**Kick-off: arc welding robot arm**

Contract fabricators who run their own welding cells want a six-axis arc welding robot arm for MIG/MAG seams on frames and brackets. They repair it themselves, so a fitter must be able to change any motor without dismantling the arm. We plan 400 a year.

Needs:
- Payload 6 kg at the tool flange; reach 1.4 m from the waist axis to the wrist centre.
- Joint speeds from the floor outward: 150, 160, 170, 340, 340 and 520°/s.
- At least ±150° of travel at the waist and in forearm roll.
- Repeatability ±0.1 mm.
- Mass with wire feed and torch under 180 kg.
- It must feed 1.0 and 1.2 mm wire reliably to an air-cooled 350 A torch with a Euro central connector.
- The three main joints need mechanical end stops. A torch that strikes a fixture must stop the robot.
- Spatter and grinding dust must stay out of drives and wiring.
- It must take a 150 N push on anything that projects and a 100 N tug on the torch cable.

Given interfaces:
- Floor: four M16 anchors on a 300 mm square.
- Tool: ISO 9409-1-40-4-M6.
- Existing drive cabinet: 200 V, six servo outputs, 3,100 W in all, with 24 V for brakes.

Cost: the arm, without cabinet and welding supply, should leave the works for about €8,000.

We have our own machining, grinding, sheet-metal, welding and paint shops. Regular suppliers cover sand, die and investment casting, forging, extrusion, plastic and rubber moulding, gears and electronics.

**Design reasoning**

## What the reach and payload ask of each joint

I set the shoulder 195 mm ahead of the waist, then use links of 565 mm and 630 mm with a 130 mm rise at the elbow: 195 + 565 + √(630² + 130²) = 1,403 mm.

The worst static case is the arm stretched level. With masses that I estimate and must weigh later, the shoulder holds 6 kg at 1.35 m, 8 kg of forearm at 1.07 m, 25 kg of elbow and feeder at 0.67 m and 11 kg of lower arm at 0.28 m. That is about 360 N m. The elbow holds about 110 N m.

## Where the feeder, cables and motors go

| Choice | Taken | Rejected, and why |
|---|---|---|
| Wire feeder | On the elbow, with a short torch cable | On the floor it would spare the shoulder about 50 N m (7 kg at 0.7 m), but the wire would be pushed through a liner longer than the 1.4 m reach |
| Cables at the waist | Up through a hollow reducer | An outside loop at 200 mm radius must take up 0.2 × 5.24 = 1.05 m over ±150° |
| Wrist motors | Across the forearm, with belts | Motors at the elbow need two nested shafts through the roll reducer, and bevel gears for the bend axis as well as the twist |
| Lower arm | Hollow sand casting, conduit inside | A welded box needs many seams and machining after distortion; a pressure die cannot form the closed passage |

The harness twists over 348 mm at the waist and 298 mm at the roll joint. That is 0.49°/mm at 170° and 0.60°/mm at 180°.

## Six drives within 3,100 W

| Joint | Motor, ratio | Lasting torque | Need | Motor speed |
|---|---|---|---|---|
| Waist | 750 W, 118:1 | 220 N m, 660 peak | acceleration | 2,950 rpm |
| Shoulder | 1,200 W, 121:1 | 560 N m | 360 N m | 3,230 rpm |
| Elbow | 750 W, 105:1 | 170 N m | 110 N m | 2,975 rpm |
| Roll | 200 W, 80:1 | 18 N m | 8.6 N m | 4,530 rpm |
| Bend | 100 W, 80:1 | 18 N m | 8.6 N m | 4,530 rpm |
| Twist | 100 W, 50:1 | 7 N m | 0.9 N m | 4,330 rpm |

The 8.6 N m is 6 kg at the flange, 146 mm from the bend axis, without the wrist's own weight. The 0.9 N m is the 0.73 kg torch, 120 mm off the twist axis. At the waist, an estimated 55 kg m² reaches 150°/s in 2.62 × 55 / 660 = 0.22 s.

The main joints use cycloidal reducers with their own main bearings. The wrist uses strain wave units with crossed rollers. The waist motor stands 72 mm off the waist axis and drives the hollow reducer through 32 and 64 teeth of module 1.5. Drawn tooth play of 0.16 mm at 48 mm radius becomes 0.16 / 48 / 59 × 1,403 = 0.08 mm at full reach, or ±0.04 mm.

## Carrying the load down to the floor

Nine M10 screws on Ø88 hold the lower arm to the shoulder reducer. At 33 kN each and friction 0.15 they hold 9 × 33,000 × 0.15 × 0.044 = 1,960 N m, against a drive peak of 1,500 N m. Six on Ø66 hold 980 N m at the elbow, against 410 N m. A pilot centres each hub and one diamond pin clocks it.

The lower arm is about 188 mm across its middle and 94 mm deep, with walls of 7 to 8 mm. At 1,500 N m, bending alone gives about 8 MPa there, so stiffness and castable walls set the section. Base, disc and turret are iron, because weight there loads no joint but the waist.

## A wrist that fits between two belts

The 94 mm long wrist motors just fit between the forearm's two floors, which lie 47 mm either side of the centre. Centres of 175 and 225 mm with 20-tooth pulleys suit stock 450 and 550 mm belts. The twist drive passes through the bend axis by a cross shaft and mitre gears. Bending therefore turns the flange a little, and the controller must cancel it.

## Stopping what the control does not

At the waist, a lug under the disc meets a polyurethane sleeve on a soft 20 mm steel pin. In a crash the pin bends and absorbs the estimated 190 J. The fitter draws it through a Ø48 hatch and renews it. Shoulder and elbow meet rubber pads. Roll, bend and twist have software limits only. A bought shock sensor between flange and torch opens the stop circuit.

## Making 400 a year

| Pieces | Material | Process |
|---|---|---|
| Base, disc | cast iron | sand cast, machined |
| Turret | ductile iron | cored sand casting |
| Lower arm, elbow housing, forearm and its covers, wrist body | aluminium A356 | sand cast, heat-treated, machined |
| Waist gears | 16MnCr5 | hobbed, case-hardened, bore ground |
| Wrist shafts, flange hub, tool flange, locking pins | 42CrMo4 | turned; shaft seats and seal track ground |
| Trunnion, bevel sleeve | C45 | turned |
| Roll neck, pulleys, sensor adapter | 6061-T6 | turned |
| Stop blocks, port plates, seal cap, torch clamp | 6061-T6 | milled |
| Hood, elbow cover, feeder lid and door | 5052-H32 | laser cut, bent where needed; hood welded |
| Feeder frame, tail; motor mounts, connector plate, harness bracket | S235 | laser cut, bent where needed |
| Feeder bracket, side plate; battery door | DC01 | laser cut, bracket bent |
| Cable tube, sleeve, conduit holders | acetal | turned or milled |
| Stop pads | NBR | moulded; elbow pads cut from bar |
| Gaskets | foam | laser cut |
| Insulating bars; wire inlet; battery board | phenolic laminate; brass; FR4 | sawn; turned; printed circuit |

Cost decides the covers. If a moulding tool for the hood cost €30,000, three years' 1,200 arms would carry €25 each before material. Laser and press brake need no such tool. Castings get draft and 2.5 mm of stock on most machined faces.

Servos, reducers, belts, bearings, mitre gears, feed drive, gas valve, sensor and torch are bought.

## Wiring, sealing and the live wire

Two sockets on the base bring in power and signals. The harness rises through the waist, leaves the turret in 40 mm conduit, passes through the lower arm and enters the elbow. The welding lead and gas hose run along the feeder bracket. Foam gaskets 1.5 mm thick lie under the covers of base, elbow and forearm, with 1 mm spacers to stop the screws. Another lies under the feeder's door, which would otherwise only overlap its opening; hinge and latch hold it squeezed to 1 mm. The hood's far rear corner stands √(198² + 118²) = 231 mm from the waist axis, 16 mm beyond the disc's rim, so the disc has a lip there for the hood's foam. The welding wire is live, so the feed drive insulates it, and two phenolic bars separate the feeder case from the arm.

## Assembly and repair

Build upward: base, waist reducer, disc, turret, shoulder drive, lower arm, elbow. The wrist is built into the forearm on the bench and joined to the elbow's neck. Feeder and torch follow, then harnesses, wrist motors and covers.

Each motor comes out while its reducer stays: the waist's under the hood, shoulder and elbow from the far side, roll under the elbow cover, bend and twist under the forearm covers. The fitter must first prop the arm, since the brake leaves with the motor, and must catch the grease at shoulder and elbow. A prop can slip, so at shoulder and elbow the fitter also pushes a 16 mm locking pin through the lower arm, into the turret or into an ear on the elbow housing. The holes meet with the shoulder at −40.5° and the elbow at −16°. A joint whose motor is dead is brought there on a hoist, with its brake released. Two pins of heat-treated 42CrMo4, 125 mm long under the head, are to come in the robot's box; the model has their holes, but not yet the pins.

A slipping prop drops the weight on the pin at once, which doubles the static 360 and 110 N m. The 6 mm zero pin, 87.5 mm from the shoulder axis, would be bent across the 11 mm in front of the reducer's case at 720 / 0.0875 × 5.5 / 21.2 = 2,100 MPa. The locking pins are sized for the drives' peaks, about four times the static loads. With the force 5 mm inside each hole, the shoulder's pin sees 1,500 / 0.108 × 8 / 402 = 277 MPa and the elbow's 410 / 0.09 × 10.5 / 402 = 119 MPa, against a yield of over 700 MPa.

## Check against the brief

- **Payload 6 kg:** met on the drives' lasting torque, from the estimated masses. The load's centre must stay within 7 / (6 × 9.81) = 0.119 m of the twist axis. With an estimated 2 N m for the wrist's own weight, it must also stay within 16 / (6 × 9.81) = 0.27 m of the bend and roll axes.
- **Reach:** met, 1,403 mm.
- **Speeds:** every motor is within its speed limit; the shoulder at full speed with 6 kg at full reach needs about 360 / 121 / 0.8 = 3.7 N m at 3,230 rpm, above the motor's rated 2,000 rpm. Its maker's torque curve must show that before the test.
- **Travel:** met by the joints, ±170° waist and ±180° roll; whether the torch cable follows the full roll is to be tested.
- **Repeatability:** to be tested; the waist gears alone may take ±0.04 mm.
- **Mass:** met by estimate, 160 kg; to be weighed.
- **Wire and torch:** roll and socket suit both wires and the Euro plug; feeding to be tested.
- **End stops and torch collision:** fitted; not met at the shoulder's two stops, the rest to be tested. The rear shoulder pad is a weak spot. Stopping an estimated 150 J in about 6 mm means 25 kN on average, or 11 MPa on its 66 × 34 mm face. That is hard on NBR, and beyond it the arm reaches the conduit fitting. The stop needs an absorber that halts the arm short of that fitting, even while the drive's peak and the arm's weight add (1,500 + 360) / 0.185 = 10,000 N at the pad, 185 mm behind the shoulder axis; its stroke must be worked out and crash-tested, and may cost some backward travel. The front stop has the same pad and takes the same 25 kN, of which 25,000 × cos 38° = 20,000 N runs across its two M8 screws, far more than their friction holds. It needs an absorber too, and a key or dowels beside the screws, then the same test.
- **Dust and spatter:** not met yet. The feeder is open round its pressure knob, drive plate and leads, and its floor ends 8 mm short of both sides. It has to be worked out how to seal these openings so that the lid still passes the knob's 24 mm head and the leads can still be changed; then the sealing is to be tested. The roll and bend reducers stand behind gaps of 1 mm and 0.5 mm with no seal drawn; they must be bought with seals, or lip seals be added.
- **Push and tug:** to be tested. The push bends the feeder's 5 mm tail at 150 × 148 / (50 × 5² / 6) = 107 MPa, against 235 MPa yield.
- **Motor change:** met; every motor can be reached. The locking pins that are to hold the arm at shoulder and elbow if the prop slips must still be drawn before release.
- **Anchors, flange, cabinet:** met; the motors total 3,100 W at 200 V.
- **Cost:** not costed; quotes for the bought units and castings, and our own shop hours, must be added up against the €8,000 before release. Sand castings, sheet covers, catalogue drives and one pulley used four times serve it.

One more trade-off: the feeder motor stands in the lower arm's plane, so the elbow cannot fold past 145°.

## The arm can still overrun and let dust in

The model that follows has neither the shoulder's absorbers nor the seals for the feeder's remaining openings and the roll and bend joints. Both hold up release: without the first someone could be hurt, and the brief asks for the seals.

design.py (build123d, millimetres) builds the pieces and their assembly, and ends with product, the parts list, where each made piece names the folder of its shop programs. Its other words: bodies: what moves as one, the first standing still; joins: how the copies of a body hold; joints: a tree, each at 0 in the pose drawn; couples: gears, screws, belts and cables; cables: drawn only; order: each copy with the way it comes from, and how far; show: about six seconds of the product at work; stands: false if it is held, hung or bolted down; mounted: what a wall, door or bench holds; yearly: how many are made in a year; spec: the ratings, loads, sizes and flows of such a product; drives: what moves each axis; tools: tool points with their payload; harnesses: wires and cables with their ends, holds and runs, cut to length. Part 1 of 6:

FILE: design.py
"""Six-axis arc welding robot: 6 kg at the flange, 1.4 m reach, wire feeder on the elbow."""

import math
from collections import namedtuple
from functools import cache

from build123d import *


# ---------------------------------------------------------------- skeleton and pose
SHOULDER_X, SHOULDER_Z = 195, 430
UPPER, OFFSET, FORE, FLANGE = 565, 130, 630, 146  # J2 to J3, J3 to the J4 line, on to J5, on to the tool face
LEAN, RISE, DROP = 40.5, 24.5, 96  # lower arm back from upright, forearm up from level, wrist down from straight
FEEDER_AT, FEEDER_TILT = (15, 0, 214), 9

FLOOR = Location()
ARM = Pos(SHOULDER_X, 0, SHOULDER_Z) * Rot(0, -LEAN, 0)
ELBOW = ARM * Pos(0, 0, UPPER) * Rot(0, LEAN - RISE, 0)
FOREARM = ELBOW * Pos(0, 0, OFFSET)
WRIST = FOREARM * Pos(FORE, 0, 0) * Rot(0, DROP - 90, 0)
ON_ELBOW = Pos(FEEDER_AT) * Rot(0, -FEEDER_TILT, 0)
FEEDER = ELBOW * ON_ELBOW

# ---------------------------------------------------------------- standards and shop allowances
PITCH = {3: 0.5, 4: 0.7, 5: 0.8, 6: 1, 8: 1.25, 10: 1.5, 12: 1.75, 16: 1.5, 36: 1.5}  # M16 and M36 are fine, for glands
CLEARANCE = {3: 3.4, 4: 4.5, 5: 5.5, 6: 6.6, 8: 9, 10: 11, 12: 13.5}
CAP_HEAD = {3: 5.5, 4: 7, 5: 8.5, 6: 10, 8: 13, 10: 16, 12: 18}
BUTTON_HEAD = {3: 5.7, 4: 7.6, 5: 9.5, 6: 10.5, 8: 14}
KEY_SIZE = {3: 2.5, 4: 3, 5: 4, 6: 5, 8: 6, 10: 8, 12: 10}
STOCK, DRAFT, SPOT, LEAD_IN = 2.5, 1.5, 1.5, 0.5  # machining stock, draft of castings, depth of spot faces, chamfer at seats
PLAY, TIGHT = 0.04, 0.008  # off the diameter of a spigot, and of an N7 bearing seat
O_RING_CORD, O_RING_WIDTH, O_RING_DEPTH = 1.5, 2.1, 1.15  # squeezed by 23 %, in a step that it fills to 73 %
ZERO_PIN, ZERO_KEY = 6, 5  # at its zero, each axis takes a pin through two reamed holes, or a key across two slots
# In the pose drawn, a 16 mm pin through the lower arm locks shoulder or elbow: the hole, and its radius and angle about each hub of the arm
LOCK_HOLE, SHOULDER_LOCK, ELBOW_LOCK = 16.5, (108, 157.5), (90, 210)
GASKET_T, LID_GAP = 1.5, 1  # under each cover, spacers in the foam stop the screws when it is squeezed by a third
SPACERS = {3: (3.2, 5), 4: (4.2, 6), 5: (5.2, 7)}
NIPPLE_M, NIPPLE_THREAD = 6, 10
CLIP_T, CLIP_LUG = 1.6, 8  # rubber-lined P-clips: the band, and from the loop to the screw
WAYS = {"+X": Vector(1, 0, 0), "-X": Vector(-1, 0, 0), "+Y": Vector(0, 1, 0), "-Y": Vector(0, -1, 0), "+Z": Vector(0, 0, 1), "-Z": Vector(0, 0, -1)}
CENTRE = [(0, 0)]
BASED = (Align.CENTER, Align.CENTER, Align.MIN)
HUNG = (Align.CENTER, Align.CENTER, Align.MAX)

# Like holes in one face: the way it looks, its level on that axis, and the centres on the other two axes in x, y, z order.
Holes = namedtuple("Holes", "way level at d depth kind through")
# A flat-bottomed cut into a face, given by its corners (u, v) or (u, v, radius).
Pocket = namedtuple("Pocket", "way level corners depth")
# A flat part of a bent sheet; each flange is (from, to, angle, the panel beyond).
Panel = namedtuple("Panel", "corners flanges", defaults=[()])
Sheet = namedtuple("Sheet", "plane t panel holes windows", defaults=[(), ()])


def clear(way, level, at, m, depth):
    return Holes(way, level, at, CLEARANCE[m], depth, "drill", True)


def drilled(way, level, at, d, depth):
    return Holes(way, level, at, d, depth, "drill", True)


def tapped(way, level, at, m, depth, through=False):
    return Holes(way, level, at, m, depth, "tap", through)


def grease_way(way, level, at, depth):
    """Drilled through, and tapped at its mouth for a nipple or a plug."""
    return Holes(way, level, at, NIPPLE_M, depth, "way", True)


def reamed(way, level, at, d, depth, through=False):
    return Holes(way, level, at, d, depth, "ream", through)


def bored(way, level, at, d, depth, through=False):
    return Holes(way, level, at, d, depth, "bore", through)


def sunk(way, level, at, d, depth):
    """A blind hole that ends in the drill's point."""
    return Holes(way, level, at, d, depth, "drill", False)


def seat(way, level, at, d, depth, through=False):
    """An H7 bore with a lead-in."""
    return Holes(way, level, at, d, depth, "seat", through)


def sealed(cut):
    """The same seat behind a step, in which an O-ring lies round the spigot and under the flange."""
    floor = cut.level - O_RING_DEPTH * sum(WAYS[cut.way])
    return [bored(cut.way, cut.level, cut.at, cut.d + 2 * O_RING_WIDTH, O_RING_DEPTH), cut._replace(level=floor, depth=cut.depth - O_RING_DEPTH)]


def polar(r, angle, about=(0, 0)):
    return (about[0] + r * math.cos(math.radians(angle)), about[1] + r * math.sin(math.radians(angle)))


def ring(pcd, count, start=0, about=(0, 0)):
    return [polar(pcd / 2, start + 360 * k / count, about) for k in range(count)]


def groups(pcd, start, spread, about=(0, 0)):
    """The three groups of screws between a cycloidal reducer's crankshafts."""
    return tuple(polar(pcd / 2, start + 120 * k + s, about) for k in range(3) for s in spread)


def grid(us, vs):
    return [(u, v) for u in us for v in vs]


def rectangle(u0, u1, v0, v1, r=0):
    return [(u0, v0, r), (u1, v0, r), (u1, v1, r), (u0, v1, r)]


def spot(way, level, u, v):
    return Vector({"X": (level, u, v), "Y": (u, level, v), "Z": (u, v, level)}[way[-1]])


def across(axis, level):
    """The sketch plane square to an axis."""
    return {"X": Plane.YZ.offset(level), "Y": Plane.XZ.offset(-level), "Z": Plane.XY.offset(level)}[axis[-1]]


def mouths(holes):
    return [Location(Plane(spot(holes.way, holes.level, *p), z_dir=WAYS[holes.way])) for p in holes.at]


def rounded(corners):
    """The edges of a closed outline: (from, to) for a line, (from, middle, to) for a corner's arc."""
    arcs = []
    for before, corner, after in zip(corners[-1:] + corners[:-1], corners, corners[1:] + corners[:1]):
        at = Vector(corner[:2])
        back, on = (Vector(before[:2]) - at).normalized(), (Vector(after[:2]) - at).normalized()
        r, half = corner[2] if len(corner) > 2 else 0, math.radians(back.get_angle(on)) / 2
        reach = r / math.tan(half)
        arcs.append((at + back * reach, at + (back + on).normalized() * (r / math.sin(half) - r), at + on * reach) if r else (at,))
    edges = []
    for arc, following in zip(arcs, arcs[1:] + arcs[:1]):
        edges += [arc] * (len(arc) == 3) + [(arc[-1], following[0])] * ((arc[-1] - following[0]).length > 1e-4)
    return edges


def bounded(edges):
    face = Face(Wire([Edge.make_line(*e) if len(e) == 2 else Edge.make_three_point_arc(*e) for e in edges]))
    return face if face.normal_at().Z > 0 else -face


def outline(corners):
    return bounded(rounded(corners))


def inset(corners, by):
    """The same outline, anticlockwise, moved inward."""
    moved = []
    for before, corner, after in zip(corners[-1:] + corners[:-1], corners, corners[1:] + corners[:1]):
        at = Vector(corner[:2])
        a, b = (at - Vector(before[:2])).normalized(), (Vector(after[:2]) - at).normalized()
        shift = Vector(-a.Y - b.Y, a.X + b.X) * (by / (1 + a.dot(b)))
        r = corner[2] if len(corner) > 2 else 0
        moved.append((at.X + shift.X, at.Y + shift.Y, r and max(r - math.copysign(1, a.cross(b).Z) * by, 0.5)))
    return moved


def slope(length, angle=DRAFT):
    return abs(length) * math.tan(math.radians(angle))


def prism(axis, start, end, corners, mode=Mode.ADD):
    extrude(across(axis, start) * outline(corners), end - start, dir=WAYS["+" + axis[-1]], mode=mode)


def cored(axis, start, end, corners, r=2.5):
    """A prism whose end faces are blended into its sides."""
    with BuildPart(mode=Mode.PRIVATE) as shape:
        prism(axis, start, end, corners)
        fillet(shape.faces().filter_by(Axis((0, 0, 0), WAYS["+" + axis])).edges(), r)
    return shape.part


def drafted(axis, corners, parting, *ends, angle=DRAFT, mode=Mode.ADD):
    """A prism that narrows from its parting plane to each end."""
    levels = sorted((parting, *ends))
    loft([across(axis, level) * outline(inset(corners, slope(level - parting, angle))) for level in levels], ruled=True, mode=mode)


def turned(profile, axis="Z", about=(0, 0), mode=Mode.ADD):
    """Revolves (radius, level) corners about an axis."""
    along, out = WAYS["+" + axis], WAYS["+Y" if axis == "X" else "+X"]
    plane = Plane(spot(axis, 0, *about), x_dir=out, z_dir=out.cross(along))
    revolve(plane * outline(profile), Axis(plane.origin, along), mode=mode)


def steps(*rounds):
    """A stepped profile from (diameter, from, to) rounds."""
    return [(d / 2, level) for d, start, end in rounds for level in (start, end)]


def rod(axis, start, end, d, about=(0, 0), mode=Mode.ADD):
    turned([(0, start), *steps((d, start, end)), (0, end)], axis, about, mode)


def block(xs, ys, zs, mode=Mode.ADD):
    with Locations((sum(xs) / 2, sum(ys) / 2, sum(zs) / 2)):
        Box(*(abs(b - a) for a, b in (xs, ys, zs)), mode=mode)


def pilot_depth(holes):
    """How deep a blind tapped or reamed hole is drilled."""
    return holes.depth + (3 * PITCH[holes.d] if holes.kind == "tap" else 1)


def pilot_size(holes):
    return round((holes.d - (0.2 if holes.kind == "ream" else PITCH[holes.d])) * 10) / 10


def machine(*cuts):
    """Takes pockets and holes out of the part in hand."""
    for cut in cuts:
        if isinstance(cut, Pocket):
            prism(cut.way, cut.level, cut.level - cut.depth * sum(WAYS[cut.way]), cut.corners, Mode.SUBTRACT)
            continue
        r = cut.d / 2
        wall = [(r + LEAD_IN, 0), (r, -LEAD_IN)] if cut.kind == "seat" else [(r, 0)]
        if cut.kind == "way":
            wall += [(r, -NIPPLE_THREAD), (r := pilot_size(cut) / 2, -NIPPLE_THREAD)]
        wall.append((r, -cut.depth))
        if cut.kind in ("tap", "ream") and not cut.through:
            core, deep = pilot_size(cut) / 2, pilot_depth(cut)
            wall += [(core, -cut.depth), (core, -deep), (0, -deep - core * math.tan(math.radians(20)))]
        else:
            wall.append((0, -cut.depth - r * math.tan(math.radians(31)) * (cut.kind == "drill" and not cut.through)))
        tool = Solid.revolve(Plane.XZ * outline([(0, 0), *wall]), 360, Axis.Z)
        add([mouth * tool for mouth in mouths(cut)], mode=Mode.SUBTRACT)


def skim(way, level, corners=rectangle(-900, 900, -900, 900), height=STOCK + 4):
    """A face that is machined flat."""
    return Pocket(way, level + height * sum(WAYS[way]), corners, height)


def key_slot(way, level, along, start, end, depth):
    """One half of an axis's zero mark."""
    ends, sides = (start, end), (-ZERO_KEY / 2, ZERO_KEY / 2)
    return Pocket(way, level, rectangle(*(ends + sides if along == "u" else sides + ends), 2), depth)


def clip_loop(bore):
    """The middle of a P-clip's loop, from the foot of its screw."""
    return 0, -bore / 2 - CLIP_T - CLIP_LUG, bore / 2 + CLIP_T


def unfold(plane, t, panel):
    """Each panel of a sheet with its plane, its corners there, and its bends as (from, to, angle, hinge, the panels beyond)."""
    local = lambda p: tuple(plane.to_local_coords(Vector(p[:3])))[:2] + tuple(p[3:])
    bends = []
    for a, b, angle, child in panel.flanges:
        a, b = Vector(local(a)), Vector(local(b))
        along = plane.from_local_coords(b) - plane.from_local_coords(a)
        hinge = Axis(plane.from_local_coords(a + Vector(0, 0, 2 * t)), -along)
        start = Face.make_rect(1, 1, Plane(plane.from_local_coords(a), x_dir=-along, z_dir=plane.z_dir)).rotate(hinge, angle)
        bends.append((a, b, angle, hinge, unfold(Plane(start.center(), x_dir=-along, z_dir=start.normal_at()), t, child)))
    return plane, [local(p) for p in panel.corners], bends


def fold(sheet):
    """Adds a bent sheet to the part in hand. The inner radius of every bend is one thickness."""
    def lay(plane, corners, bends):
        extrude(plane * outline(corners), sheet.t, dir=plane.z_dir)
        for a, b, angle, hinge, child in bends:
            edge = [plane.from_local_coords(p + Vector(0, 0, z)) for p, z in ((a, 0), (b, 0), (b, sheet.t), (a, sheet.t))]
            revolve(Face(Wire.make_polygon(edge)), hinge, angle)
            lay(*child)
    lay(*unfold(sheet.plane, sheet.t, sheet.panel))
    machine(*sheet.windows, *sheet.holes)


def flat(axis, level, t, corners, holes=(), windows=()):
    """A sheet without bends, from its level toward the sketch plane's normal."""
    return Sheet(across(axis, level), t, Panel([(*spot(axis, level, *c[:2]), *c[2:]) for c in corners]), holes, windows)


def foam(way, face, corners, window, screws, m):
    """The gasket on a face that looks that way, with holes for its spacers."""
    top = face + GASKET_T * sum(WAYS[way])
    return flat(way[1], top if way in ("-X", "+Y", "-Z") else face, GASKET_T, corners, [drilled(way, top, screws, SPACERS[m][1], GASKET_T)], [Pocket(way, top, window, GASKET_T)])


def at(frame, *point):
    return [round(v, 2) for v in (frame * Pos(*point)).position]


def toward(frame, way):
    way = WAYS.get(way) if isinstance(way, str) else Vector(way).normalized()
    return [round(v, 6) for v in (frame * Pos(way)).position - frame.position]


def standing(origin, way, x="+X"):
    """The place of a piece whose z points that way."""
    return Location(Plane(origin, x_dir=WAYS[x], z_dir=WAYS[way]))


# ---------------------------------------------------------------- bought drives
Servo = namedtuple("Servo", "side pcd m pilot spigot flange shaft reach stator brake encoder rotor sockets")
# A socket: (x, z) of its block on the motor's side, the block's size, the way its mouth looks.
SERVO_750 = Servo(80, 90, 6, 70, 3, 8, 19, 35, 92, 34, 24, 42, ((-14, -76, (18, 14, 20), "-Z"), (14, -138, (14, 10, 16), "-Z")))
SERVO_1200 = Servo(130, 145, 8, 110, 6, 14, 22, 55, 105, 40, 30, 68, ((-16, -130, (24, 26, 26), "+Z"), (16, -160, (18, 20, 20), "+Z")))
SERVO_750_IP65 = SERVO_750._replace(sockets=((-13, -112, (24, 16, 22), "+Y"), (13, -138, (18, 16, 20), "+Y")))
SERVO_200 = Servo(60, 70, 5, 50, 3, 6, 11, 30, 62, 32, 20, 30, ((-5, -42, (14, 10, 14), "+X"), (-5, -103, (14, 10, 14), "+X")))
SERVO_100 = Servo(40, 46, 4, 30, 2.5, 5, 8, 18.5, 54, 20, 20, 20, ((-5, -38, (14, 10, 14), "+X"), (-5, -83, (14, 10, 14), "+X")))
OIL_SEALS = {19: (19, 30, 7), 22: (22, 35, 7)}  # in the spigots of the three motors whose shafts stand in grease
FLAT = 0.5  # depth of the flat under the twist reducer's wave generator
KEYS = {8: (2, 0.8), 11: (4, 1.5), 19: (6, 2.5), 22: (6, 2.5), 38: (5, 1.1), 56: (8, 3)}  # DIN 6885, the low form on 38: width, and height above the shaft
KEY_PLAY, KEY_GRIP = 0.03, 0.02  # a key slides in its hub, and is tight in its shaft

# The output face has screws, a pin hole and grease ways; the zero pin passes the case's flange at an angle between two screws.
Cycloidal = namedtuple("Cycloidal", "od pcd count m body length flange out out_holes out_m bore dowels ways zero")
WAIST_RV = Cycloidal(222, 204, 8, 10, 182, 68, (-12, -30), 160, groups(140, 75, (-20, 0, 20)), 10, 62, (), (polar(42, 135), polar(60, 15)), None)
SHOULDER_RV = Cycloidal(190, 175, 16, 8, 160, 67, (-14, -30), 130, groups(88, -36, (-25, 0, 25)), 10, 40,
                        (polar(54, 24),), (polar(36, 24), polar(36, -88)), 9.5 * 360 / 16)
ELBOW_RV = Cycloidal(145, 133, 12, 6, 120, 62, (-14, -28), 96, groups(66, -24, (-22, 22)), 10, 30, (polar(38, 156),), (polar(21, -92), polar(27, 36)), 120)
GREASE_WAY, HUB_DOWEL = 8, (10, 24)

Wave = namedtuple("Wave", "od pcd count m flange body length out out_holes out_m")
BEND_WAVE = Wave(79, 71, 6, 4, (-25, -30), 63, 30, 38, tuple(ring(27, 6)), 5)
TWIST_WAVE = Wave(73, 65, 6, 4, (-7, -14), 56, 30, 31, tuple(ring(23, 6, 30)), 4)
ROLL_WAVE = Wave(110, 98, 8, 5, (-28, -44), 70, 48, 86, tuple(ring(74, 8, 22.5)), 5)
ROLL_SHAFT, ROLL_BORE = 38, 29

TOOTH_PITCH, BELT_WIDTH, BELT_THICK, PITCH_LINE = 5, 9, 1.7, 0.57  # HTD 5M
SMALL_TEETH, LARGE_TEETH = 20, 32
GROOVE_R, GROOVE_DEPTH, TIP_R = 1.6, 2.1, 0.45
PULLEY_RIM, PULLEY_FACE, PULLEY_LENGTH = 1.5, 11, 13
SHAFT_D = 8
SEAT_D, END_D, RELIEF_D = SHAFT_D + 0.004, SHAFT_D - 0.02, SHAFT_D - 0.2  # k5 under a bearing; a slip fit in a hub; between two seats

# ---------------------------------------------------------------- base
FOOT, FOOT_T, ANCHOR_SQUARE = 350, 20, 300
DRUM_R, DRUM_TOP, BASE_WALL = 141, 194, 9
DECK_Z, DECK_T = 150, 22
BOX_X, BOX_HALF, BOX_TOP, PANEL_T = -215, 92, 158, 4
PANEL_X = BOX_X - LID_GAP - PANEL_T
WAIST_OUT_Z = DECK_Z - WAIST_RV.flange[1]
ANCHORS = grid((-ANCHOR_SQUARE / 2, ANCHOR_SQUARE / 2), (-ANCHOR_SQUARE / 2, ANCHOR_SQUARE / 2))
FOOT_DOWELS = [(-90, 158), (90, -158)]
BUFFER_R, BUFFER_D, BUFFER_H, STOP_PIN, STOP_PIN_Z = 178, 30, 36, (20, 80), 115
PIN_THREAD = bored("+Z", STOP_PIN[1], CENTRE, 10, 18)  # ISO 8733
WAIST_ZERO = [(0, 143)]
SOCKET_Y, SOCKET_Z = (-38, 38), 75
WAIST_CLIP_BORE, BASE_POST, BASE_EARTH = 17, 110, (-160, -48)
_, CLIP_ASIDE, CLIP_ABOVE = clip_loop(WAIST_CLIP_BORE)
BASE_POST_X, BASE_POST_AT = BASE_POST + round(CLIP_ABOVE), (-CLIP_ASIDE, 76)
DOOR_X, DOOR_Z, DOOR_T, DOOR_SEAT = -168, 82, 2, BOX_HALF - 1
PANEL, PANEL_WINDOW = rectangle(-86, 86, 14, 140, 6), rectangle(-66, 66, 28, 126, 12)
DOOR, DOOR_WINDOW = (rectangle(DOOR_X - x, DOOR_X + x, DOOR_Z - z, DOOR_Z + z, r) for x, z, r in ((39, 55, 10), (27, 42, 9)))
PLATE_SCREWS = grid((-76, 76), (26, 77, 128))
DOOR_SCREWS = grid((DOOR_X - 25, DOOR_X + 25), (DOOR_Z - 48, DOOR_Z + 48))
SOCKET_SCREWS = [(y + dy, SOCKET_Z + dz) for y in SOCKET_Y for dy, dz in grid((-16, 16), (-41.5, 41.5))]  # heavy-duty housing, size 10B
BOARD_SIZE, BOARD_GAP, BOARD_T = (48, 76), 8, 1.6
BOARD_HOLES = [(-19, -33), (19, -33), (19, 33)]
CELL_X, CELL_PEGS = 5.5, [(6, 23.25), (-6, -23.25)]  # AA holder
BOARD_POSTS = [(DOOR_X + x, DOOR_Z + z) for x, z in BOARD_HOLES]

BASE_POST_HOLE = tapped("+X", DRUM_R, [BASE_POST_AT], 6, DRUM_R - BASE_POST_X, True)
BASE_CUTS = [
    skim("-Z", 0),
    reamed("-Z", 0, FOOT_DOWELS, 12, FOOT_T, True),  # for the pins that put the robot back in its place
    bored("+Z", DRUM_TOP, CENTRE, WAIST_RV.od + 6, DRUM_TOP - DECK_Z),
    seat("+Z", DECK_Z, CENTRE, WAIST_RV.body, DECK_T, True),
    tapped("+Z", DECK_Z, ring(WAIST_RV.pcd, WAIST_RV.count, 22.5), WAIST_RV.m, DECK_T, True),
    bored("+Z", FOOT_T, ANCHORS, 34, SPOT),
    drilled("+Z", FOOT_T - SPOT, ANCHORS, 18, FOOT_T - SPOT),  # M16 anchors on a 300 square
    bored("+Z", BOX_TOP, [(-BUFFER_R, 0)], BUFFER_D + 4, SPOT),
    reamed("+Z", BOX_TOP - SPOT, [(-BUFFER_R, 0)], STOP_PIN[0], BOX_TOP - SPOT - STOP_PIN_Z),
    reamed("+Z", DRUM_TOP, WAIST_ZERO, ZERO_PIN, 10),
    tapped("+Z", BOX_TOP, [BASE_EARTH], 6, BOX_TOP - DECK_Z + 16, True),
    BASE_POST_HOLE,
    skim("-X", BOX_X, rectangle(-110, 110, -10, BOX_TOP + 10)),
    Pocket("-X", BOX_X, PANEL_WINDOW, 14),
    tapped("-X", BOX_X, PLATE_SCREWS, 5, 14, True),
    skim("+Y", DOOR_SEAT, rectangle(BOX_X - 20, DOOR_X + 42, DOOR_Z - 57, BOX_TOP + 20, 11)),
    Pocket("+Y", DOOR_SEAT, DOOR_WINDOW, 12),
    tapped("+Y", DOOR_SEAT, DOOR_SCREWS, 4, 14, True),
]
CONNECTOR_PLATE = flat("X", PANEL_X, PANEL_T, PANEL,
                       [clear("-X", PANEL_X, PLATE_SCREWS, 5, PANEL_T), tapped("-X", PANEL_X, SOCKET_SCREWS, 4, PANEL_T, True)],
                       [Pocket("-X", PANEL_X, rectangle(y - 18, y + 18, SOCKET_Z - 33, SOCKET_Z + 33, 2), PANEL_T) for y in SOCKET_Y])
DOOR_Y = DOOR_SEAT + LID_GAP + DOOR_T
BATTERY_DOOR = flat("Y", DOOR_Y, DOOR_T, DOOR, [clear("+Y", DOOR_Y, DOOR_SCREWS, 4, DOOR_T), drilled("+Y", DOOR_Y, BOARD_POSTS, 4.2, DOOR_T)])
CONNECTOR_GASKET, BATTERY_GASKET = foam("-X", BOX_X, PANEL, PANEL_WINDOW, PLATE_SCREWS, 5), foam("+Y", DOOR_SEAT, DOOR, DOOR_WINDOW, DOOR_SCREWS, 4)


@cache
def base_body():
    top_r = DRUM_R - slope(DRUM_TOP)
    with BuildPart() as body:
        drafted("Z", rectangle(-FOOT / 2, FOOT / 2, -FOOT / 2, FOOT / 2, 25), -STOCK, FOOT_T, angle=3)
        drafted("Z", rectangle(BOX_X - 5.4, -60, -BOX_HALF - 3.6, BOX_HALF + 3.6, 6), -STOCK, BOX_TOP, angle=1.1)
        drafted("Z", rectangle(-13, 13, 125, 156, 8), FOOT_T - 1, DRUM_TOP)  # a rib for the zero pin
        turned([(0, FOOT_T - 1), (DRUM_R + 7, FOOT_T - 1), (DRUM_R + 7, FOOT_T), (DRUM_R, FOOT_T, 6), (top_r, DRUM_TOP, 3), (0, DRUM_TOP)])
        turned([(0, DECK_Z + STOCK), (top_r - 14, DECK_Z + STOCK, 5), (top_r - 11, DRUM_TOP), (0, DRUM_TOP)], mode=Mode.SUBTRACT)
    return body.part


@cache
def base_room():
    under = DECK_Z - DECK_T
    with BuildPart() as room:
        turned([(0, -30), (DRUM_R - BASE_WALL, -30), (DRUM_R - BASE_WALL - slope(under), under, 8), (WAIST_RV.body / 2 - STOCK, under),
                (WAIST_RV.body / 2 - STOCK, DECK_Z + STOCK), (0, DECK_Z + STOCK)])
        add(cored("Y", 13 - BOX_HALF, BOX_HALF - 13, [(BOX_X + 14, -30), (-80, -30), (-80, under - 1), (-128, under - 1, 5), (-136, DECK_Z - 16, 5), (BOX_X + 14, DECK_Z - 16, 5)]))
        turned([(0, STOP_PIN_Z - 10), (21, STOP_PIN_Z - 10, 3), (22.5, DECK_Z), (0, DECK_Z)], about=(-BUFFER_R, 0), mode=Mode.SUBTRACT)
        prism("X", BASE_POST_X, DRUM_R, rectangle(BASE_POST_AT[0] - 10, BASE_POST_AT[0] + 10, BASE_POST_AT[1] - 10, BASE_POST_AT[1] + 10, 9), Mode.SUBTRACT)
    return room.part


def make_base():
    with BuildPart() as base:
        add(base_body())
        add(base_room(), mode=Mode.SUBTRACT)
        machine(*BASE_CUTS)
    return base.part


def make_connector_plate():
    with BuildPart() as plate:
        fold(CONNECTOR_PLATE)
    return plate.part


def make_battery_door():
    with BuildPart() as door:
        fold(BATTERY_DOOR)
    return door.part


def make_connector_gasket():
    with BuildPart() as gasket:
        fold(CONNECTOR_GASKET)
    return gasket.part


def make_battery_gasket():
    with BuildPart() as gasket:
        fold(BATTERY_GASKET)
    return gasket.part


def make_battery_board():
    with BuildPart() as board:
        with BuildSketch():
            Rectangle(*BOARD_SIZE)
            with Locations(*BOARD_HOLES):
                Circle(1.6, mode=Mode.SUBTRACT)
            with Locations(*[(CELL_X + x, y) for x, y in CELL_PEGS]):
                Circle(1.3, mode=Mode.SUBTRACT)
        extrude(amount=BOARD_T)
    return board.part


# ---------------------------------------------------------------- waist: disc, gears and cable tube
DISC_R, DISC_TOP, DISC_T, DISC_HUB_R = 215, 215, 18, 88
GEAR_M, PINION_TEETH, WHEEL_TEETH, BACKLASH = 1.5, 32, 64, 0.08
GEAR_Z, GEAR_WIDTH, GEAR_BORE = 196, 16, 56
WAIST_MOTOR_ANGLE, WAIST_MOTOR_Z = 135, 231
WAIST_MOTOR_AT = polar(GEAR_M * (PINION_TEETH + WHEEL_TEETH) / 2, WAIST_MOTOR_ANGLE)
PINION_WIDTH, PINION_HUB, PINION_LENGTH = 18, 34, 30
CASE_FLOOR, CASE_WALL, PINION_ROOM = GEAR_Z - 4, 7, GEAR_M * PINION_TEETH + 9  # a boss under the disc closes the pinion's side of the gear case
HATCH_AT, HATCH_D = polar(BUFFER_R, 70), 48  # turned over the stop pin, it lets the bent pin out with its sleeve
TUBE_D, TUBE_BORE, TUBE_FLANGE, TUBE_END = 46, 34, 62, 100
TUBE_SCREWS = ring(54, 3, WAIST_MOTOR_ANGLE + 60)
TURRET_SCREWS = [(-155, -25), (-155, 35), (-135, 88), (-100, -25), (20, 92), (60, 88), (68, 28), (68, -8)]
TURRET_DOWELS = [(-128, 35), (62, 64)]
LUG = rectangle(BUFFER_R - 19, BUFFER_R + 29, -14, 14, 4)  # meets the waist's buffer
LIFTING_HOLES = [(-177, -92), (-128, 150)]  # with the one on the shoulder, for three DIN 580 M12 eyebolts round the centre of mass, each with room to turn
# Grease goes in over the centre gear, down under the mesh, through the reducer, and up to the outlet beside the gear's pocket
WAIST_INLET, (WAIST_DOWN_WAY, WAIST_OUTLET) = polar(37.5, 255), WAIST_RV.ways
WAIST_SEAL = (55, 63, 5)
RIM_THREAD = tapped("+X", DISC_R, [(0, DISC_TOP - DISC_T / 2)], 8, 12)  # plugged, until a limit switch's dog is fitted
DISC_CUTS = [
    skim("-Z", WAIST_OUT_Z - 3, rectangle(-100, 100, -100, 100), STOCK),
    seat("-Z", WAIST_OUT_Z - 3, CENTRE, WAIST_RV.out, 3),
    skim("+Z", DISC_TOP),
    bored("+Z", DISC_TOP, CENTRE, GEAR_M * WHEEL_TEETH + 9, DISC_TOP - CASE_FLOOR),
    bored("+Z", DISC_TOP, [WAIST_MOTOR_AT], PINION_ROOM, DISC_TOP - CASE_FLOOR),
    bored("+Z", CASE_FLOOR, CENTRE, WAIST_RV.bore + 4, CASE_FLOOR - WAIST_OUT_Z, True),
    bored("+Z", DISC_TOP, [HATCH_AT], HATCH_D, DISC_T, True),
    bored("+Z", DISC_TOP, WAIST_RV.out_holes, 18, 15),
    clear("+Z", DISC_TOP - 15, WAIST_RV.out_holes, 10, DISC_TOP - 15 - WAIST_OUT_Z),
    tapped("+Z", DISC_TOP, TURRET_SCREWS[:6], 10, DISC_T + 6, True),
    tapped("+Z", DISC_TOP, TURRET_SCREWS[6:], 10, DISC_T + 2),
    reamed("+Z", DISC_TOP, TURRET_DOWELS, 8, 10),
    drilled("+Z", CASE_FLOOR, [WAIST_DOWN_WAY], GREASE_WAY, CASE_FLOOR - WAIST_OUT_Z),
    drilled("+Z", DISC_TOP, [WAIST_OUTLET], GREASE_WAY, DISC_TOP - WAIST_OUT_Z),
    tapped("+Z", DISC_TOP, LIFTING_HOLES, 12, DISC_T, True),
    reamed("+Z", DISC_TOP, WAIST_ZERO, ZERO_PIN, DISC_T, True),
    RIM_THREAD,
]


@cache
def disc_body():
    under, hub = DISC_TOP - DISC_T, WAIST_OUT_Z - 3 - STOCK
    floor, boss = CASE_FLOOR - CASE_WALL, PINION_ROOM / 2 + CASE_WALL
    with BuildPart() as body:
        turned([(0, hub), (DISC_HUB_R - 1, hub), (DISC_HUB_R, under, 6), (DISC_R - slope(DISC_T), under, 2), (DISC_R, DISC_TOP + STOCK), (0, DISC_TOP + STOCK)])
        drafted("Z", LUG, under + 1, under - 20, angle=3)
        drafted("Z", rectangle(COVER_REAR - 3, -120, 40, TURRET_FAR + 3, 6), DISC_TOP + STOCK, under + 3)  # a lip under the hood's far rear corner
        turned([(0, floor), (boss, floor, 3), (boss + slope(under - floor, 3), under + 1), (0, under + 1)], about=WAIST_MOTOR_AT)
    return body.part


def make_disc():
    with BuildPart() as disc:
        add(disc_body())
        machine(*DISC_CUTS)
    return disc.part


def gear_outline(teeth):
    """Involute teeth of 20 degrees, one of them on +x."""
    pitch_r = GEAR_M * teeth / 2
    base_r, root_r, tip_r = pitch_r * math.cos(math.radians(20)), pitch_r - 1.25 * GEAR_M, pitch_r + GEAR_M
    involute = lambda r: math.degrees(math.sqrt(max(r * r / base_r ** 2 - 1, 0)) - math.acos(min(base_r / r, 1)))
    half = lambda r: 90 / teeth - math.degrees(BACKLASH / 2 / pitch_r) + involute(pitch_r) - involute(r)
    radii, edges = (root_r, pitch_r, tip_r), []
    for k in range(teeth):
        a = 360 * k / teeth
        up, down = [polar(r, a - half(r)) for r in radii], [polar(r, a + half(r)) for r in reversed(radii)]
        edges += [up, (up[-1], down[0]), down, (down[-1], polar(root_r, a + 360 / teeth - half(root_r)))]
    return bounded(edges)


def keyway(d, start, end, play=0.0, mode=Mode.SUBTRACT):
    width, height = KEYS[d]
    block((d / 2 - width / 2, d / 2 + height + 10 * play), (-width / 2 - play / 2, width / 2 + play / 2), (start, end), mode)


def make_centre_gear():
    with BuildPart() as gear:
        extrude(gear_outline(WHEEL_TEETH), GEAR_WIDTH)
        machine(seat("-Z", 0, CENTRE, GEAR_BORE, GEAR_WIDTH, True))
        keyway(GEAR_BORE, 0, GEAR_WIDTH, KEY_PLAY)
    return gear.part


PINION_SCREW = tapped("+Y", PINION_HUB / 2, [(0, (PINION_WIDTH + PINION_LENGTH) / 2)], 5, PINION_HUB / 2 - 8, True)


def make_waist_pinion():
    with BuildPart() as pinion:
        extrude(gear_outline(PINION_TEETH), PINION_WIDTH)
        Cylinder(PINION_HUB / 2, PINION_LENGTH, align=BASED)
        machine(seat("+Z", PINION_LENGTH, CENTRE, SERVO_750.shaft, PINION_LENGTH, True), PINION_SCREW)
        keyway(SERVO_750.shaft, 0, PINION_LENGTH, KEY_PLAY)
    return pinion.part


TUBE_LENGTH = WAIST_MOTOR_Z - TUBE_END
TUBE_OUTSIDE = [(TUBE_D / 2 - 1, -TUBE_LENGTH), (TUBE_D / 2 - PLAY / 2, 1 - TUBE_LENGTH), (TUBE_D / 2 - PLAY / 2, 0), *steps((TUBE_FLANGE, 0, 4))]
TUBE_INSIDE = [(TUBE_BORE / 2 + 1.5, 4), *steps((TUBE_BORE, 2.5, 1.5 - TUBE_LENGTH)), (TUBE_BORE / 2 + 1.5, -TUBE_LENGTH)]
TUBE_HOLES = clear("+Z", 4, TUBE_SCREWS, 4, 4)


def make_cable_tube():
    with BuildPart() as tube:
        turned(TUBE_OUTSIDE + TUBE_INSIDE)
        machine(TUBE_HOLES)
    return tube.part


# ---------------------------------------------------------------- turret
SHOULDER = (SHOULDER_X, SHOULDER_Z)
TURRET_NEAR, TURRET_PARTING, BOSS_FAR = -60, -10, 42
TURRET_FAR = 118
BOSS_R, TURRET_WALL, TURRET_FLOOR = 103, 8, 227
TURRET_REAR, SILL_Z, SEAM_X, COVER_FRONT, COVER_TOP = -175, 301, -40, 90, 492
SEAM_TOP = SILL_Z + (COVER_FRONT - SEAM_X) * math.tan(math.radians(48))
OUTPUT_Y = -66  # the output faces of the shoulder and elbow reducers
SHOULDER_SEAT = OUTPUT_Y - SHOULDER_RV.flange[1]
TURRET_BOX = [(TURRET_REAR, DISC_TOP - 6), (160, DISC_TOP - 6), (160, 290, 15), (COVER_FRONT, 360, 15), (COVER_FRONT, SEAM_TOP), (SEAM_X, SILL_Z), (TURRET_REAR, SILL_Z)]
TURRET_CHEEK = [(40, DISC_TOP - 6), (195, DISC_TOP - 6), polar(BOSS_R - 0.5, -28, SHOULDER), (110, 440), (40, 370)]
PORT_AT, PORT_LEFT, PORT_RIGHT, PORT_T = (-123, 240), -154, -74, 6
PORT_SCREWS = [(-96, 292), (-80, 292), (-80, 235), (-148, 222)]
COVER_REAR, COVER_KNEE, COVER_RIDGE, COVER_T = -198, 343, -49, 2
COVER_SCREWS = [(-163, 292), (-163, 238)]
STOP_DEPTH, PAD_DEPTH, PAD_SIZE, TONGUE = 40, 34, (66, 24), (14, 12)
# Each stop: the middle of its pad's face, and how far that face is turned from level.
REAR_STOP, FRONT_STOP = ((10, 274), 0), ((216, 260), -52)
STOP_PLATE_T = 4  # the plate behind each pad stays clear of the plane in which the arm swings
STOP_SCREWS = [(0, -PAD_SIZE[1] - 9), (0, -PAD_SIZE[1] - 23)]
TURRET_POST_AT, TURRET_POST, TURRET_EARTHS = (48, -30), 110, [(-62, -26), (-100, 10)]
WAIST_POST, WAIST_POST_AT = 70, (-CLIP_ASIDE, 418)
WAIST_POST_X = WAIST_POST + round(CLIP_ABOVE)
GLAND_X, SHOULDER_GLANDS, PORT_GLAND = 157, [(54, 262), (88, 262)], (-88, 250)
EYEBOLT_AT, EYEBOLT_Z = [(SHOULDER_X, 24)], SHOULDER_Z + BOSS_R - 2.5
SHOULDER_MOTOR_SCREWS = ring(SERVO_1200.pcd, 4, 45, SHOULDER)
SHOULDER_VENT = [polar(75, 73, SHOULDER)]  # grease goes in at the arm's hub, through the reducer, and out here above the motor


def on_stop(stop, u, v):
    (x, z), turn = stop
    return polar(v, 90 + turn, polar(u, turn, (x, z)))


SEAL_ROOF = DISC_TOP + WAIST_SEAL[2] + 2
SHOULDER_DEPTH = 44
REDUCER_SEAT = sealed(seat("-Y", SHOULDER_SEAT, [SHOULDER], SHOULDER_RV.body, SHOULDER_DEPTH - 5))
MOTOR_SEAT = sealed(seat("+Y", BOSS_FAR, [SHOULDER], SERVO_1200.pilot, BOSS_FAR - SHOULDER_SEAT - SHOULDER_DEPTH, True))
WAIST_POST_HOLE = tapped("-X", WAIST_POST_X, [WAIST_POST_AT], 6, 9)
TURRET_CUTS = [
    skim("-Z", DISC_TOP, height=8),
    reamed("-Z", DISC_TOP, TURRET_DOWELS, 8, TURRET_FLOOR - DISC_TOP + 6, True),
    seat("-Z", DISC_TOP, CENTRE, *WAIST_SEAL[1:]),
    bored("-Z", SEAL_ROOF - 2, CENTRE, WAIST_SEAL[1] - 4, 2),
    bored("+Z", TURRET_FLOOR, [*TURRET_SCREWS, *TURRET_EARTHS, TURRET_POST_AT], 18, SPOT),
    seat("+Z", WAIST_MOTOR_Z, CENTRE, TUBE_D, WAIST_MOTOR_Z - SEAL_ROOF, True),
    *sealed(seat("+Z", WAIST_MOTOR_Z, [WAIST_MOTOR_AT], SERVO_750.pilot, WAIST_MOTOR_Z - DISC_TOP, True)),
    clear("-Z", DISC_TOP, TURRET_SCREWS, 10, TURRET_FLOOR - DISC_TOP + 6),
    tapped("-Z", DISC_TOP, ring(SERVO_750.pcd, 4, 0, WAIST_MOTOR_AT), 6, WAIST_MOTOR_Z - DISC_TOP, True),
    tapped("-Z", SEAL_ROOF, TUBE_SCREWS, 4, WAIST_MOTOR_Z - SEAL_ROOF, True),
    tapped("-Z", DISC_TOP, [TURRET_POST_AT, *TURRET_EARTHS], 6, WAIST_MOTOR_Z - DISC_TOP, True),
    tapped("-Z", DISC_TOP, [WAIST_INLET, WAIST_OUTLET], 8, WAIST_MOTOR_Z - DISC_TOP, True),
    bored("+Z", EYEBOLT_Z + 3, EYEBOLT_AT, 31, 3),
    tapped("+Z", EYEBOLT_Z, EYEBOLT_AT, 12, 22),
    WAIST_POST_HOLE,
    skim("-Y", TURRET_NEAR),
    bored("-Y", TURRET_NEAR, [SHOULDER], SHOULDER_RV.od + 1, SHOULDER_SEAT - TURRET_NEAR),
    *REDUCER_SEAT,
    bored("-Y", SHOULDER_SEAT, [SHOULDER], SHOULDER_RV.body - 1, SHOULDER_DEPTH),
    reamed("-Y", SHOULDER_SEAT, [polar(SHOULDER_RV.pcd / 2, SHOULDER_RV.zero, SHOULDER)], ZERO_PIN, 10),
    sunk("-Y", TURRET_NEAR, [polar(SHOULDER_LOCK[0], SHOULDER_LOCK[1] + LEAN, SHOULDER)], LOCK_HOLE, 30),
    tapped("-Y", SHOULDER_SEAT, ring(SHOULDER_RV.pcd, SHOULDER_RV.count, 0, SHOULDER), SHOULDER_RV.m, 17),
    Pocket("-Y", TURRET_NEAR, rectangle(TURRET_REAR - 20, PORT_RIGHT + 0.5, DISC_TOP - 20, SILL_Z + 20), COVER_T),
    Pocket("-Y", TURRET_NEAR + COVER_T, rectangle(PORT_LEFT - 0.5, PORT_RIGHT + 0.5, DISC_TOP - 20, SILL_Z + 20), PORT_T - COVER_T),
    Pocket("-Y", TURRET_NEAR + PORT_T, rectangle(PORT_AT[0] - 22, PORT_AT[0] + 34, PORT_AT[1] - 18, 284, 9), 10),
    bored("-Y", TURRET_NEAR + PORT_T, [PORT_GLAND], 18, 10, True),
    tapped("-Y", TURRET_NEAR + PORT_T, PORT_SCREWS[:3], 4, 8, True),
    tapped("-Y", TURRET_NEAR + PORT_T, PORT_SCREWS[3:], 4, 8),
    tapped("-Y", TURRET_NEAR + COVER_T, COVER_SCREWS, 4, 12, True),
    tapped("-Y", TURRET_NEAR, [on_stop(stop, *p) for stop in (REAR_STOP, FRONT_STOP) for p in STOP_SCREWS], 8, 13),
    skim("+Y", BOSS_FAR, rectangle(SHOULDER_X - 70, SHOULDER_X + 120, SHOULDER_Z - 70, SHOULDER_Z + 120, 11), STOCK + 1),
    *MOTOR_SEAT,
    tapped("+Y", BOSS_FAR, SHOULDER_MOTOR_SCREWS, 8, BOSS_FAR - SHOULDER_SEAT - SHOULDER_DEPTH, True),  # thread lock seals them against the grease
    grease_way("+Y", BOSS_FAR, SHOULDER_VENT, BOSS_FAR - SHOULDER_SEAT - SHOULDER_DEPTH),
    Pocket("+Y", TURRET_FAR + 1, rectangle(TURRET_REAR - 20, PORT_LEFT + 0.5, DISC_TOP - 20, SILL_Z + 20), COVER_T + 1),
    tapped("+Y", TURRET_FAR - COVER_T, COVER_SCREWS, 4, 8, True),
    bored("+X", GLAND_X + 3, SHOULDER_GLANDS, 26, 3),
    tapped("+X", GLAND_X, SHOULDER_GLANDS, 16, 8, True),
]
TURRET_PADS = [  # the seats on the floor, cut from above
    bored("+Z", WAIST_MOTOR_Z + STOCK, [WAIST_MOTOR_AT], 112, STOCK),
    bored("+Z", WAIST_MOTOR_Z + STOCK, CENTRE, 92, STOCK),
]


@cache
def turret_body():
    near = TURRET_NEAR - STOCK
    with BuildPart() as body:
        drafted("Y", TURRET_BOX, TURRET_PARTING, near, TURRET_FAR, angle=1.1)
        drafted("Y", TURRET_CHEEK, TURRET_PARTING, near, TURRET_PARTING + 3)
        drafted("Y", rectangle(COVER_FRONT - 6, COVER_FRONT + 25, SHOULDER_Z - 48, SHOULDER_Z + 10, 3), TURRET_PARTING, near, BOSS_FAR - 4)
        turned([(0, near), (BOSS_R - 1.2, near), (BOSS_R, TURRET_PARTING), (BOSS_R - 1.2, BOSS_FAR + STOCK, 4), (0, BOSS_FAR + STOCK)], "Y", SHOULDER)
    return body.part


TURRET_ROOM = [(TURRET_REAR - 30, TURRET_FLOOR), (150, TURRET_FLOOR, 8), (150, 286, 8), (COVER_FRONT - 10, 356, 20), (COVER_FRONT - 10, SEAM_TOP + 30),
               (SEAM_X - 30, SILL_Z + 30), (TURRET_REAR - 30, SILL_Z + 30)]
TURRET_ROOM_Y = (TURRET_NEAR + 14, TURRET_FAR - TURRET_WALL)


@cache
def turret_room():
    """The inside of the box and of the cheek, open to the top and the rear."""
    cheek = [(60, 275), (196, 275, 8), (218, 314, 5), (140, 330, 30), (100, 372, 5), (60, 372)]
    with BuildPart() as room:
        add([cored("Y", *TURRET_ROOM_Y, TURRET_ROOM), cored("Y", TURRET_ROOM_Y[0], TURRET_PARTING - 6, cheek)])
        for pad in TURRET_PADS:
            rod("Z", TURRET_FLOOR - 1, pad.level, pad.d - 6, pad.at[0], Mode.SUBTRACT)
    return room.part


def boss_room(about, start, end, *bores):
    """The cored way through a boss: its bores less their stock, with a print at each end."""
    with BuildPart() as room:
        turned([(0, start), *steps(*((d - 2 * STOCK, a, b) for d, a, b in bores)), (0, end)], "Y", about)
    return room.part


@cache
def shoulder_room():
    step, floor = SHOULDER_SEAT - STOCK, SHOULDER_SEAT + SHOULDER_DEPTH - STOCK
    return boss_room(SHOULDER, TURRET_NEAR - STOCK, BOSS_FAR + STOCK, (SHOULDER_RV.od + 1, TURRET_NEAR - STOCK, step),
                     (SHOULDER_RV.body, step, floor), (SERVO_1200.pilot, floor, BOSS_FAR + STOCK))


def make_turret():
    with BuildPart() as turret:
        add(turret_body())
        add([turret_room(), shoulder_room()], mode=Mode.SUBTRACT)
        machine(*TURRET_CUTS, *TURRET_PADS)
    return turret.part


COVER_FOOT, COVER_LIP = DISC_TOP + 1, SEAM_TOP + 2
COVER_Y = (TURRET_NEAR + COVER_T, TURRET_FAR - COVER_T)


def cover_panels():
    """The band of the hood, which is welded between its two sides: a sloping back, a rear wall, and a top with its front wall."""
    t, (y0, y1) = COVER_T, COVER_Y
    back, front = 2 * t * math.tan(math.radians(22.5)), COVER_FRONT - 2 * t
    span = lambda a, b: [(a[0], y0, a[1]), (b[0], y0, b[1]), (b[0], y1, b[1]), (a[0], y1, a[1])]
    lip = Panel(span((COVER_FRONT, COVER_TOP - 2 * t), (COVER_FRONT, COVER_LIP)))
    top = Panel(span((COVER_RIDGE + back, COVER_TOP), (front, COVER_TOP)), [((front, y1, COVER_TOP), (front, y0, COVER_TOP), 90, lip)])
    rear = Panel(span((COVER_REAR, COVER_KNEE - back), (COVER_REAR, COVER_FOOT)))
    a, b, c, d = span(polar(back, 45, (COVER_REAR, COVER_KNEE)), polar(-back, 45, (COVER_RIDGE, COVER_TOP)))
    return Panel([a, b, c, d], [(a, d, 45, rear), (c, b, 45, top)])


TURRET_COVER = Sheet(Plane((COVER_REAR, 0, COVER_KNEE), x_dir=(1, 0, 1), z_dir=(1, 0, -1)), COVER_T, cover_panels())

COVER_SIDE = flat("Y", COVER_Y[0], COVER_T,
                  [(COVER_REAR, COVER_FOOT), (PORT_LEFT - 1, COVER_FOOT), (PORT_LEFT - 1, SILL_Z + 1), (SEAM_X - 1, SILL_Z + 1), (COVER_FRONT, COVER_LIP),
                   *[(*p, 2 * COVER_T) for p in ((COVER_FRONT, COVER_TOP), (COVER_RIDGE, COVER_TOP), (COVER_REAR, COVER_KNEE))]],
                  [clear("-Y", TURRET_NEAR, COVER_SCREWS, 4, COVER_T)])


def make_turret_cover():
    with BuildPart() as cover:
        fold(TURRET_COVER)
    return cover.part


def make_turret_cover_side():
    with BuildPart() as side:
        fold(COVER_SIDE)
    return side.part


STRIP_WIDTH, STRIP_T, STRIP_SQUEEZE = 8, 6, 2  # foam strip inside the hood's edges, drawn as it is squeezed


def sill_strip():
    (y0, y1), front = COVER_Y, COVER_FRONT - COVER_T
    with BuildPart() as strip:
        for by, mode in ((STRIP_SQUEEZE - STRIP_T, Mode.ADD), (0, Mode.SUBTRACT)):
            drafted("Y", inset(TURRET_BOX, by), TURRET_PARTING, y0, y1, angle=1.1, mode=mode)
        block((TURRET_REAR + 6, front), COVER_Y, (SILL_Z - 10, COVER_TOP), Mode.INTERSECT)
        block((TURRET_REAR, front - STRIP_WIDTH), (y0 + STRIP_WIDTH, y1 - STRIP_WIDTH), (SILL_Z - 10, COVER_TOP), Mode.SUBTRACT)
        block((front - STRIP_WIDTH, front), COVER_Y, (SILL_Z - 10, SEAM_TOP - 20), Mode.SUBTRACT)
    return strip.part


def foot_strip():
    (y0, y1), rear, zs = COVER_Y, COVER_REAR + COVER_T, (DISC_TOP, DISC_TOP + STRIP_T - STRIP_SQUEEZE)
    with BuildPart() as strip:
        block((rear, TURRET_REAR), COVER_Y, zs)
        block((rear + STRIP_WIDTH, TURRET_REAR), (y0 + STRIP_WIDTH, y1 - STRIP_WIDTH), zs, Mode.SUBTRACT)
    return strip.part


TURRET_PORT = rectangle(PORT_LEFT, PORT_RIGHT, DISC_TOP + 1, SILL_Z - 1, 1)
TURRET_PORT_HOLES = [clear("-Y", TURRET_NEAR, PORT_SCREWS, 4, PORT_T), tapped("-Y", TURRET_NEAR, [PORT_AT], 36, PORT_T, True),
                     tapped("-Y", TURRET_NEAR, [PORT_GLAND], 16, PORT_T, True)]


def make_turret_port_plate():
    with BuildPart() as plate:
        prism("Y", TURRET_NEAR, TURRET_NEAR + PORT_T, TURRET_PORT)
        machine(*TURRET_PORT_HOLES)
    return plate.part


def stop_outline(stop):
    """A block under its pad, with the tongue that keys the pad, cut off where it stands on the disc."""
    (w, h), (tongue_w, tongue_h), (origin, turn) = PAD_SIZE, TONGUE, stop
    top = [(w / 2 + 2, -h, 2), (tongue_w / 2, -h, 5.5), (tongue_w / 2, tongue_h - h, 3), (-tongue_w / 2, tongue_h - h, 3), (-tongue_w / 2, -h, 5.5), (-w / 2 - 2, -h, 2)]
    top = [(*on_stop(stop, u, v), r) for u, v, r in top]
    if not turn:
        return [*top, (top[-1][0] - 16, DISC_TOP, 1), (top[0][0] + 16, DISC_TOP, 1)]
    heel = on_stop(stop, -w / 2 - 2, -62)
    return [*top, (*heel, 4), (heel[0] + 20, DISC_TOP, 2), (top[0][0] - 3, DISC_TOP, 1)]


def stop_holes(stop):
    return clear("-Y", TURRET_NEAR - STOP_DEPTH, [on_stop(stop, *p) for p in STOP_SCREWS], 8, STOP_DEPTH)


PAD_BACK = TURRET_NEAR - STOP_DEPTH + PAD_DEPTH
STOP_PLATES = {REAR_STOP: rectangle(-58, 64, DISC_TOP, 280, 2),
               FRONT_STOP: [(160, DISC_TOP, 2), (219, DISC_TOP, 2), *[(*on_stop(FRONT_STOP, u, v), 2) for u, v in ((37, -7), (-57, -7), (-57, -72))]]}


def arm_stop(stop):
    with BuildPart() as part:
        prism("Y", TURRET_NEAR - STOP_DEPTH, TURRET_NEAR, stop_outline(stop))
        prism("Y", TURRET_NEAR - STOP_PLATE_T, TURRET_NEAR, STOP_PLATES[stop])
        machine(stop_holes(stop))
    return part.part


def make_rear_stop():
    return arm_stop(REAR_STOP)


def make_front_stop():
    return arm_stop(FRONT_STOP)


def pad_outline():
    (w, h), (tongue_w, tongue_h) = PAD_SIZE, TONGUE
    half = [(tongue_w / 2 + 0.1, tongue_h - h + 0.1, 3), (tongue_w / 2 + 0.1, -h, 5.5), (w / 2, -h, 4), (w / 2, 0, 7)]
    return half + [(-u, v, r) for u, v, r in reversed(half)]


STOP_PAD = flat("Z", 0, PAD_DEPTH, pad_outline())


def make_stop_pad():
    with BuildPart() as pad:
        fold(STOP_PAD)
    return pad.part


# ---------------------------------------------------------------- lower arm
ARM_HUBS, ARM_SPINE_R, ARM_BELLY_R = (98, 78), 700, 640
ARM_PAD, ARM_BACK, ARM_PARTING, ARM_PLATE, ARM_FACE = -63, -66, -72, -86, -160
ARM_DRAFT, ARM_WALL = 4, 7
# Each slanted end: where it meets the face, the way it runs, and how far it runs to the hub plate.
ARM_ENDS = (((-22, 57), -70, 62), ((-16, 515), 73, 85))
HUB_RECESS = (116, 92)
HOLDER_AT = ((-68, 153), (-26, 447))
HOLDER_SPAN, HOLDER_T, HOLDER_BORE_AT, CONDUIT_D = 36, 16, (27, 40), 40  # corrugated conduit, IEC 61386 size 40
HOLDER_Y = ARM_FACE + ARM_WALL + 3
CONDUIT_WAY, CONDUIT_WAY_LENGTH = CONDUIT_D + 8, 72  # a free way straight on from the upper holder into its mouth
HUB_SCREW_Y, HUB_WASHER = ARM_PLATE + SPOT, (10.5, 18, 1.6)  # ISO 7092, hardened
ARM_EARTH = polar(42, 144)
# At the rear end of its range, this land on the spine lies square over the pad; two ribs inside back it
LAND_X, LAND_Z, LAND_HALF, LAND_END = REAR_STOP[0][1] + 0.5 - SHOULDER_Z, SHOULDER_X - REAR_STOP[0][0], PAD_SIZE[0] / 2 + 4, TURRET_NEAR - STOP_DEPTH - 2
LAND = [(LAND_X - STOCK, LAND_Z + LAND_HALF, 6), (LAND_X - STOCK, LAND_Z - LAND_HALF, 6), (LAND_X + 18, LAND_Z - LAND_HALF - 18), (LAND_X + 18, LAND_Z + LAND_HALF + 18)]
LAND_RIBS = [rectangle(LAND_X - 10, LAND_X + 46, z - 4, z + 4, 3.5) for z in (LAND_Z - 15, LAND_Z + 15)]


def on_hubs(points):
    """The places that both reducers give, in the arm's frame."""
    return [(x, z + level) for r, level in ((SHOULDER_RV, 0), (ELBOW_RV, UPPER)) for x, z in points(r)]
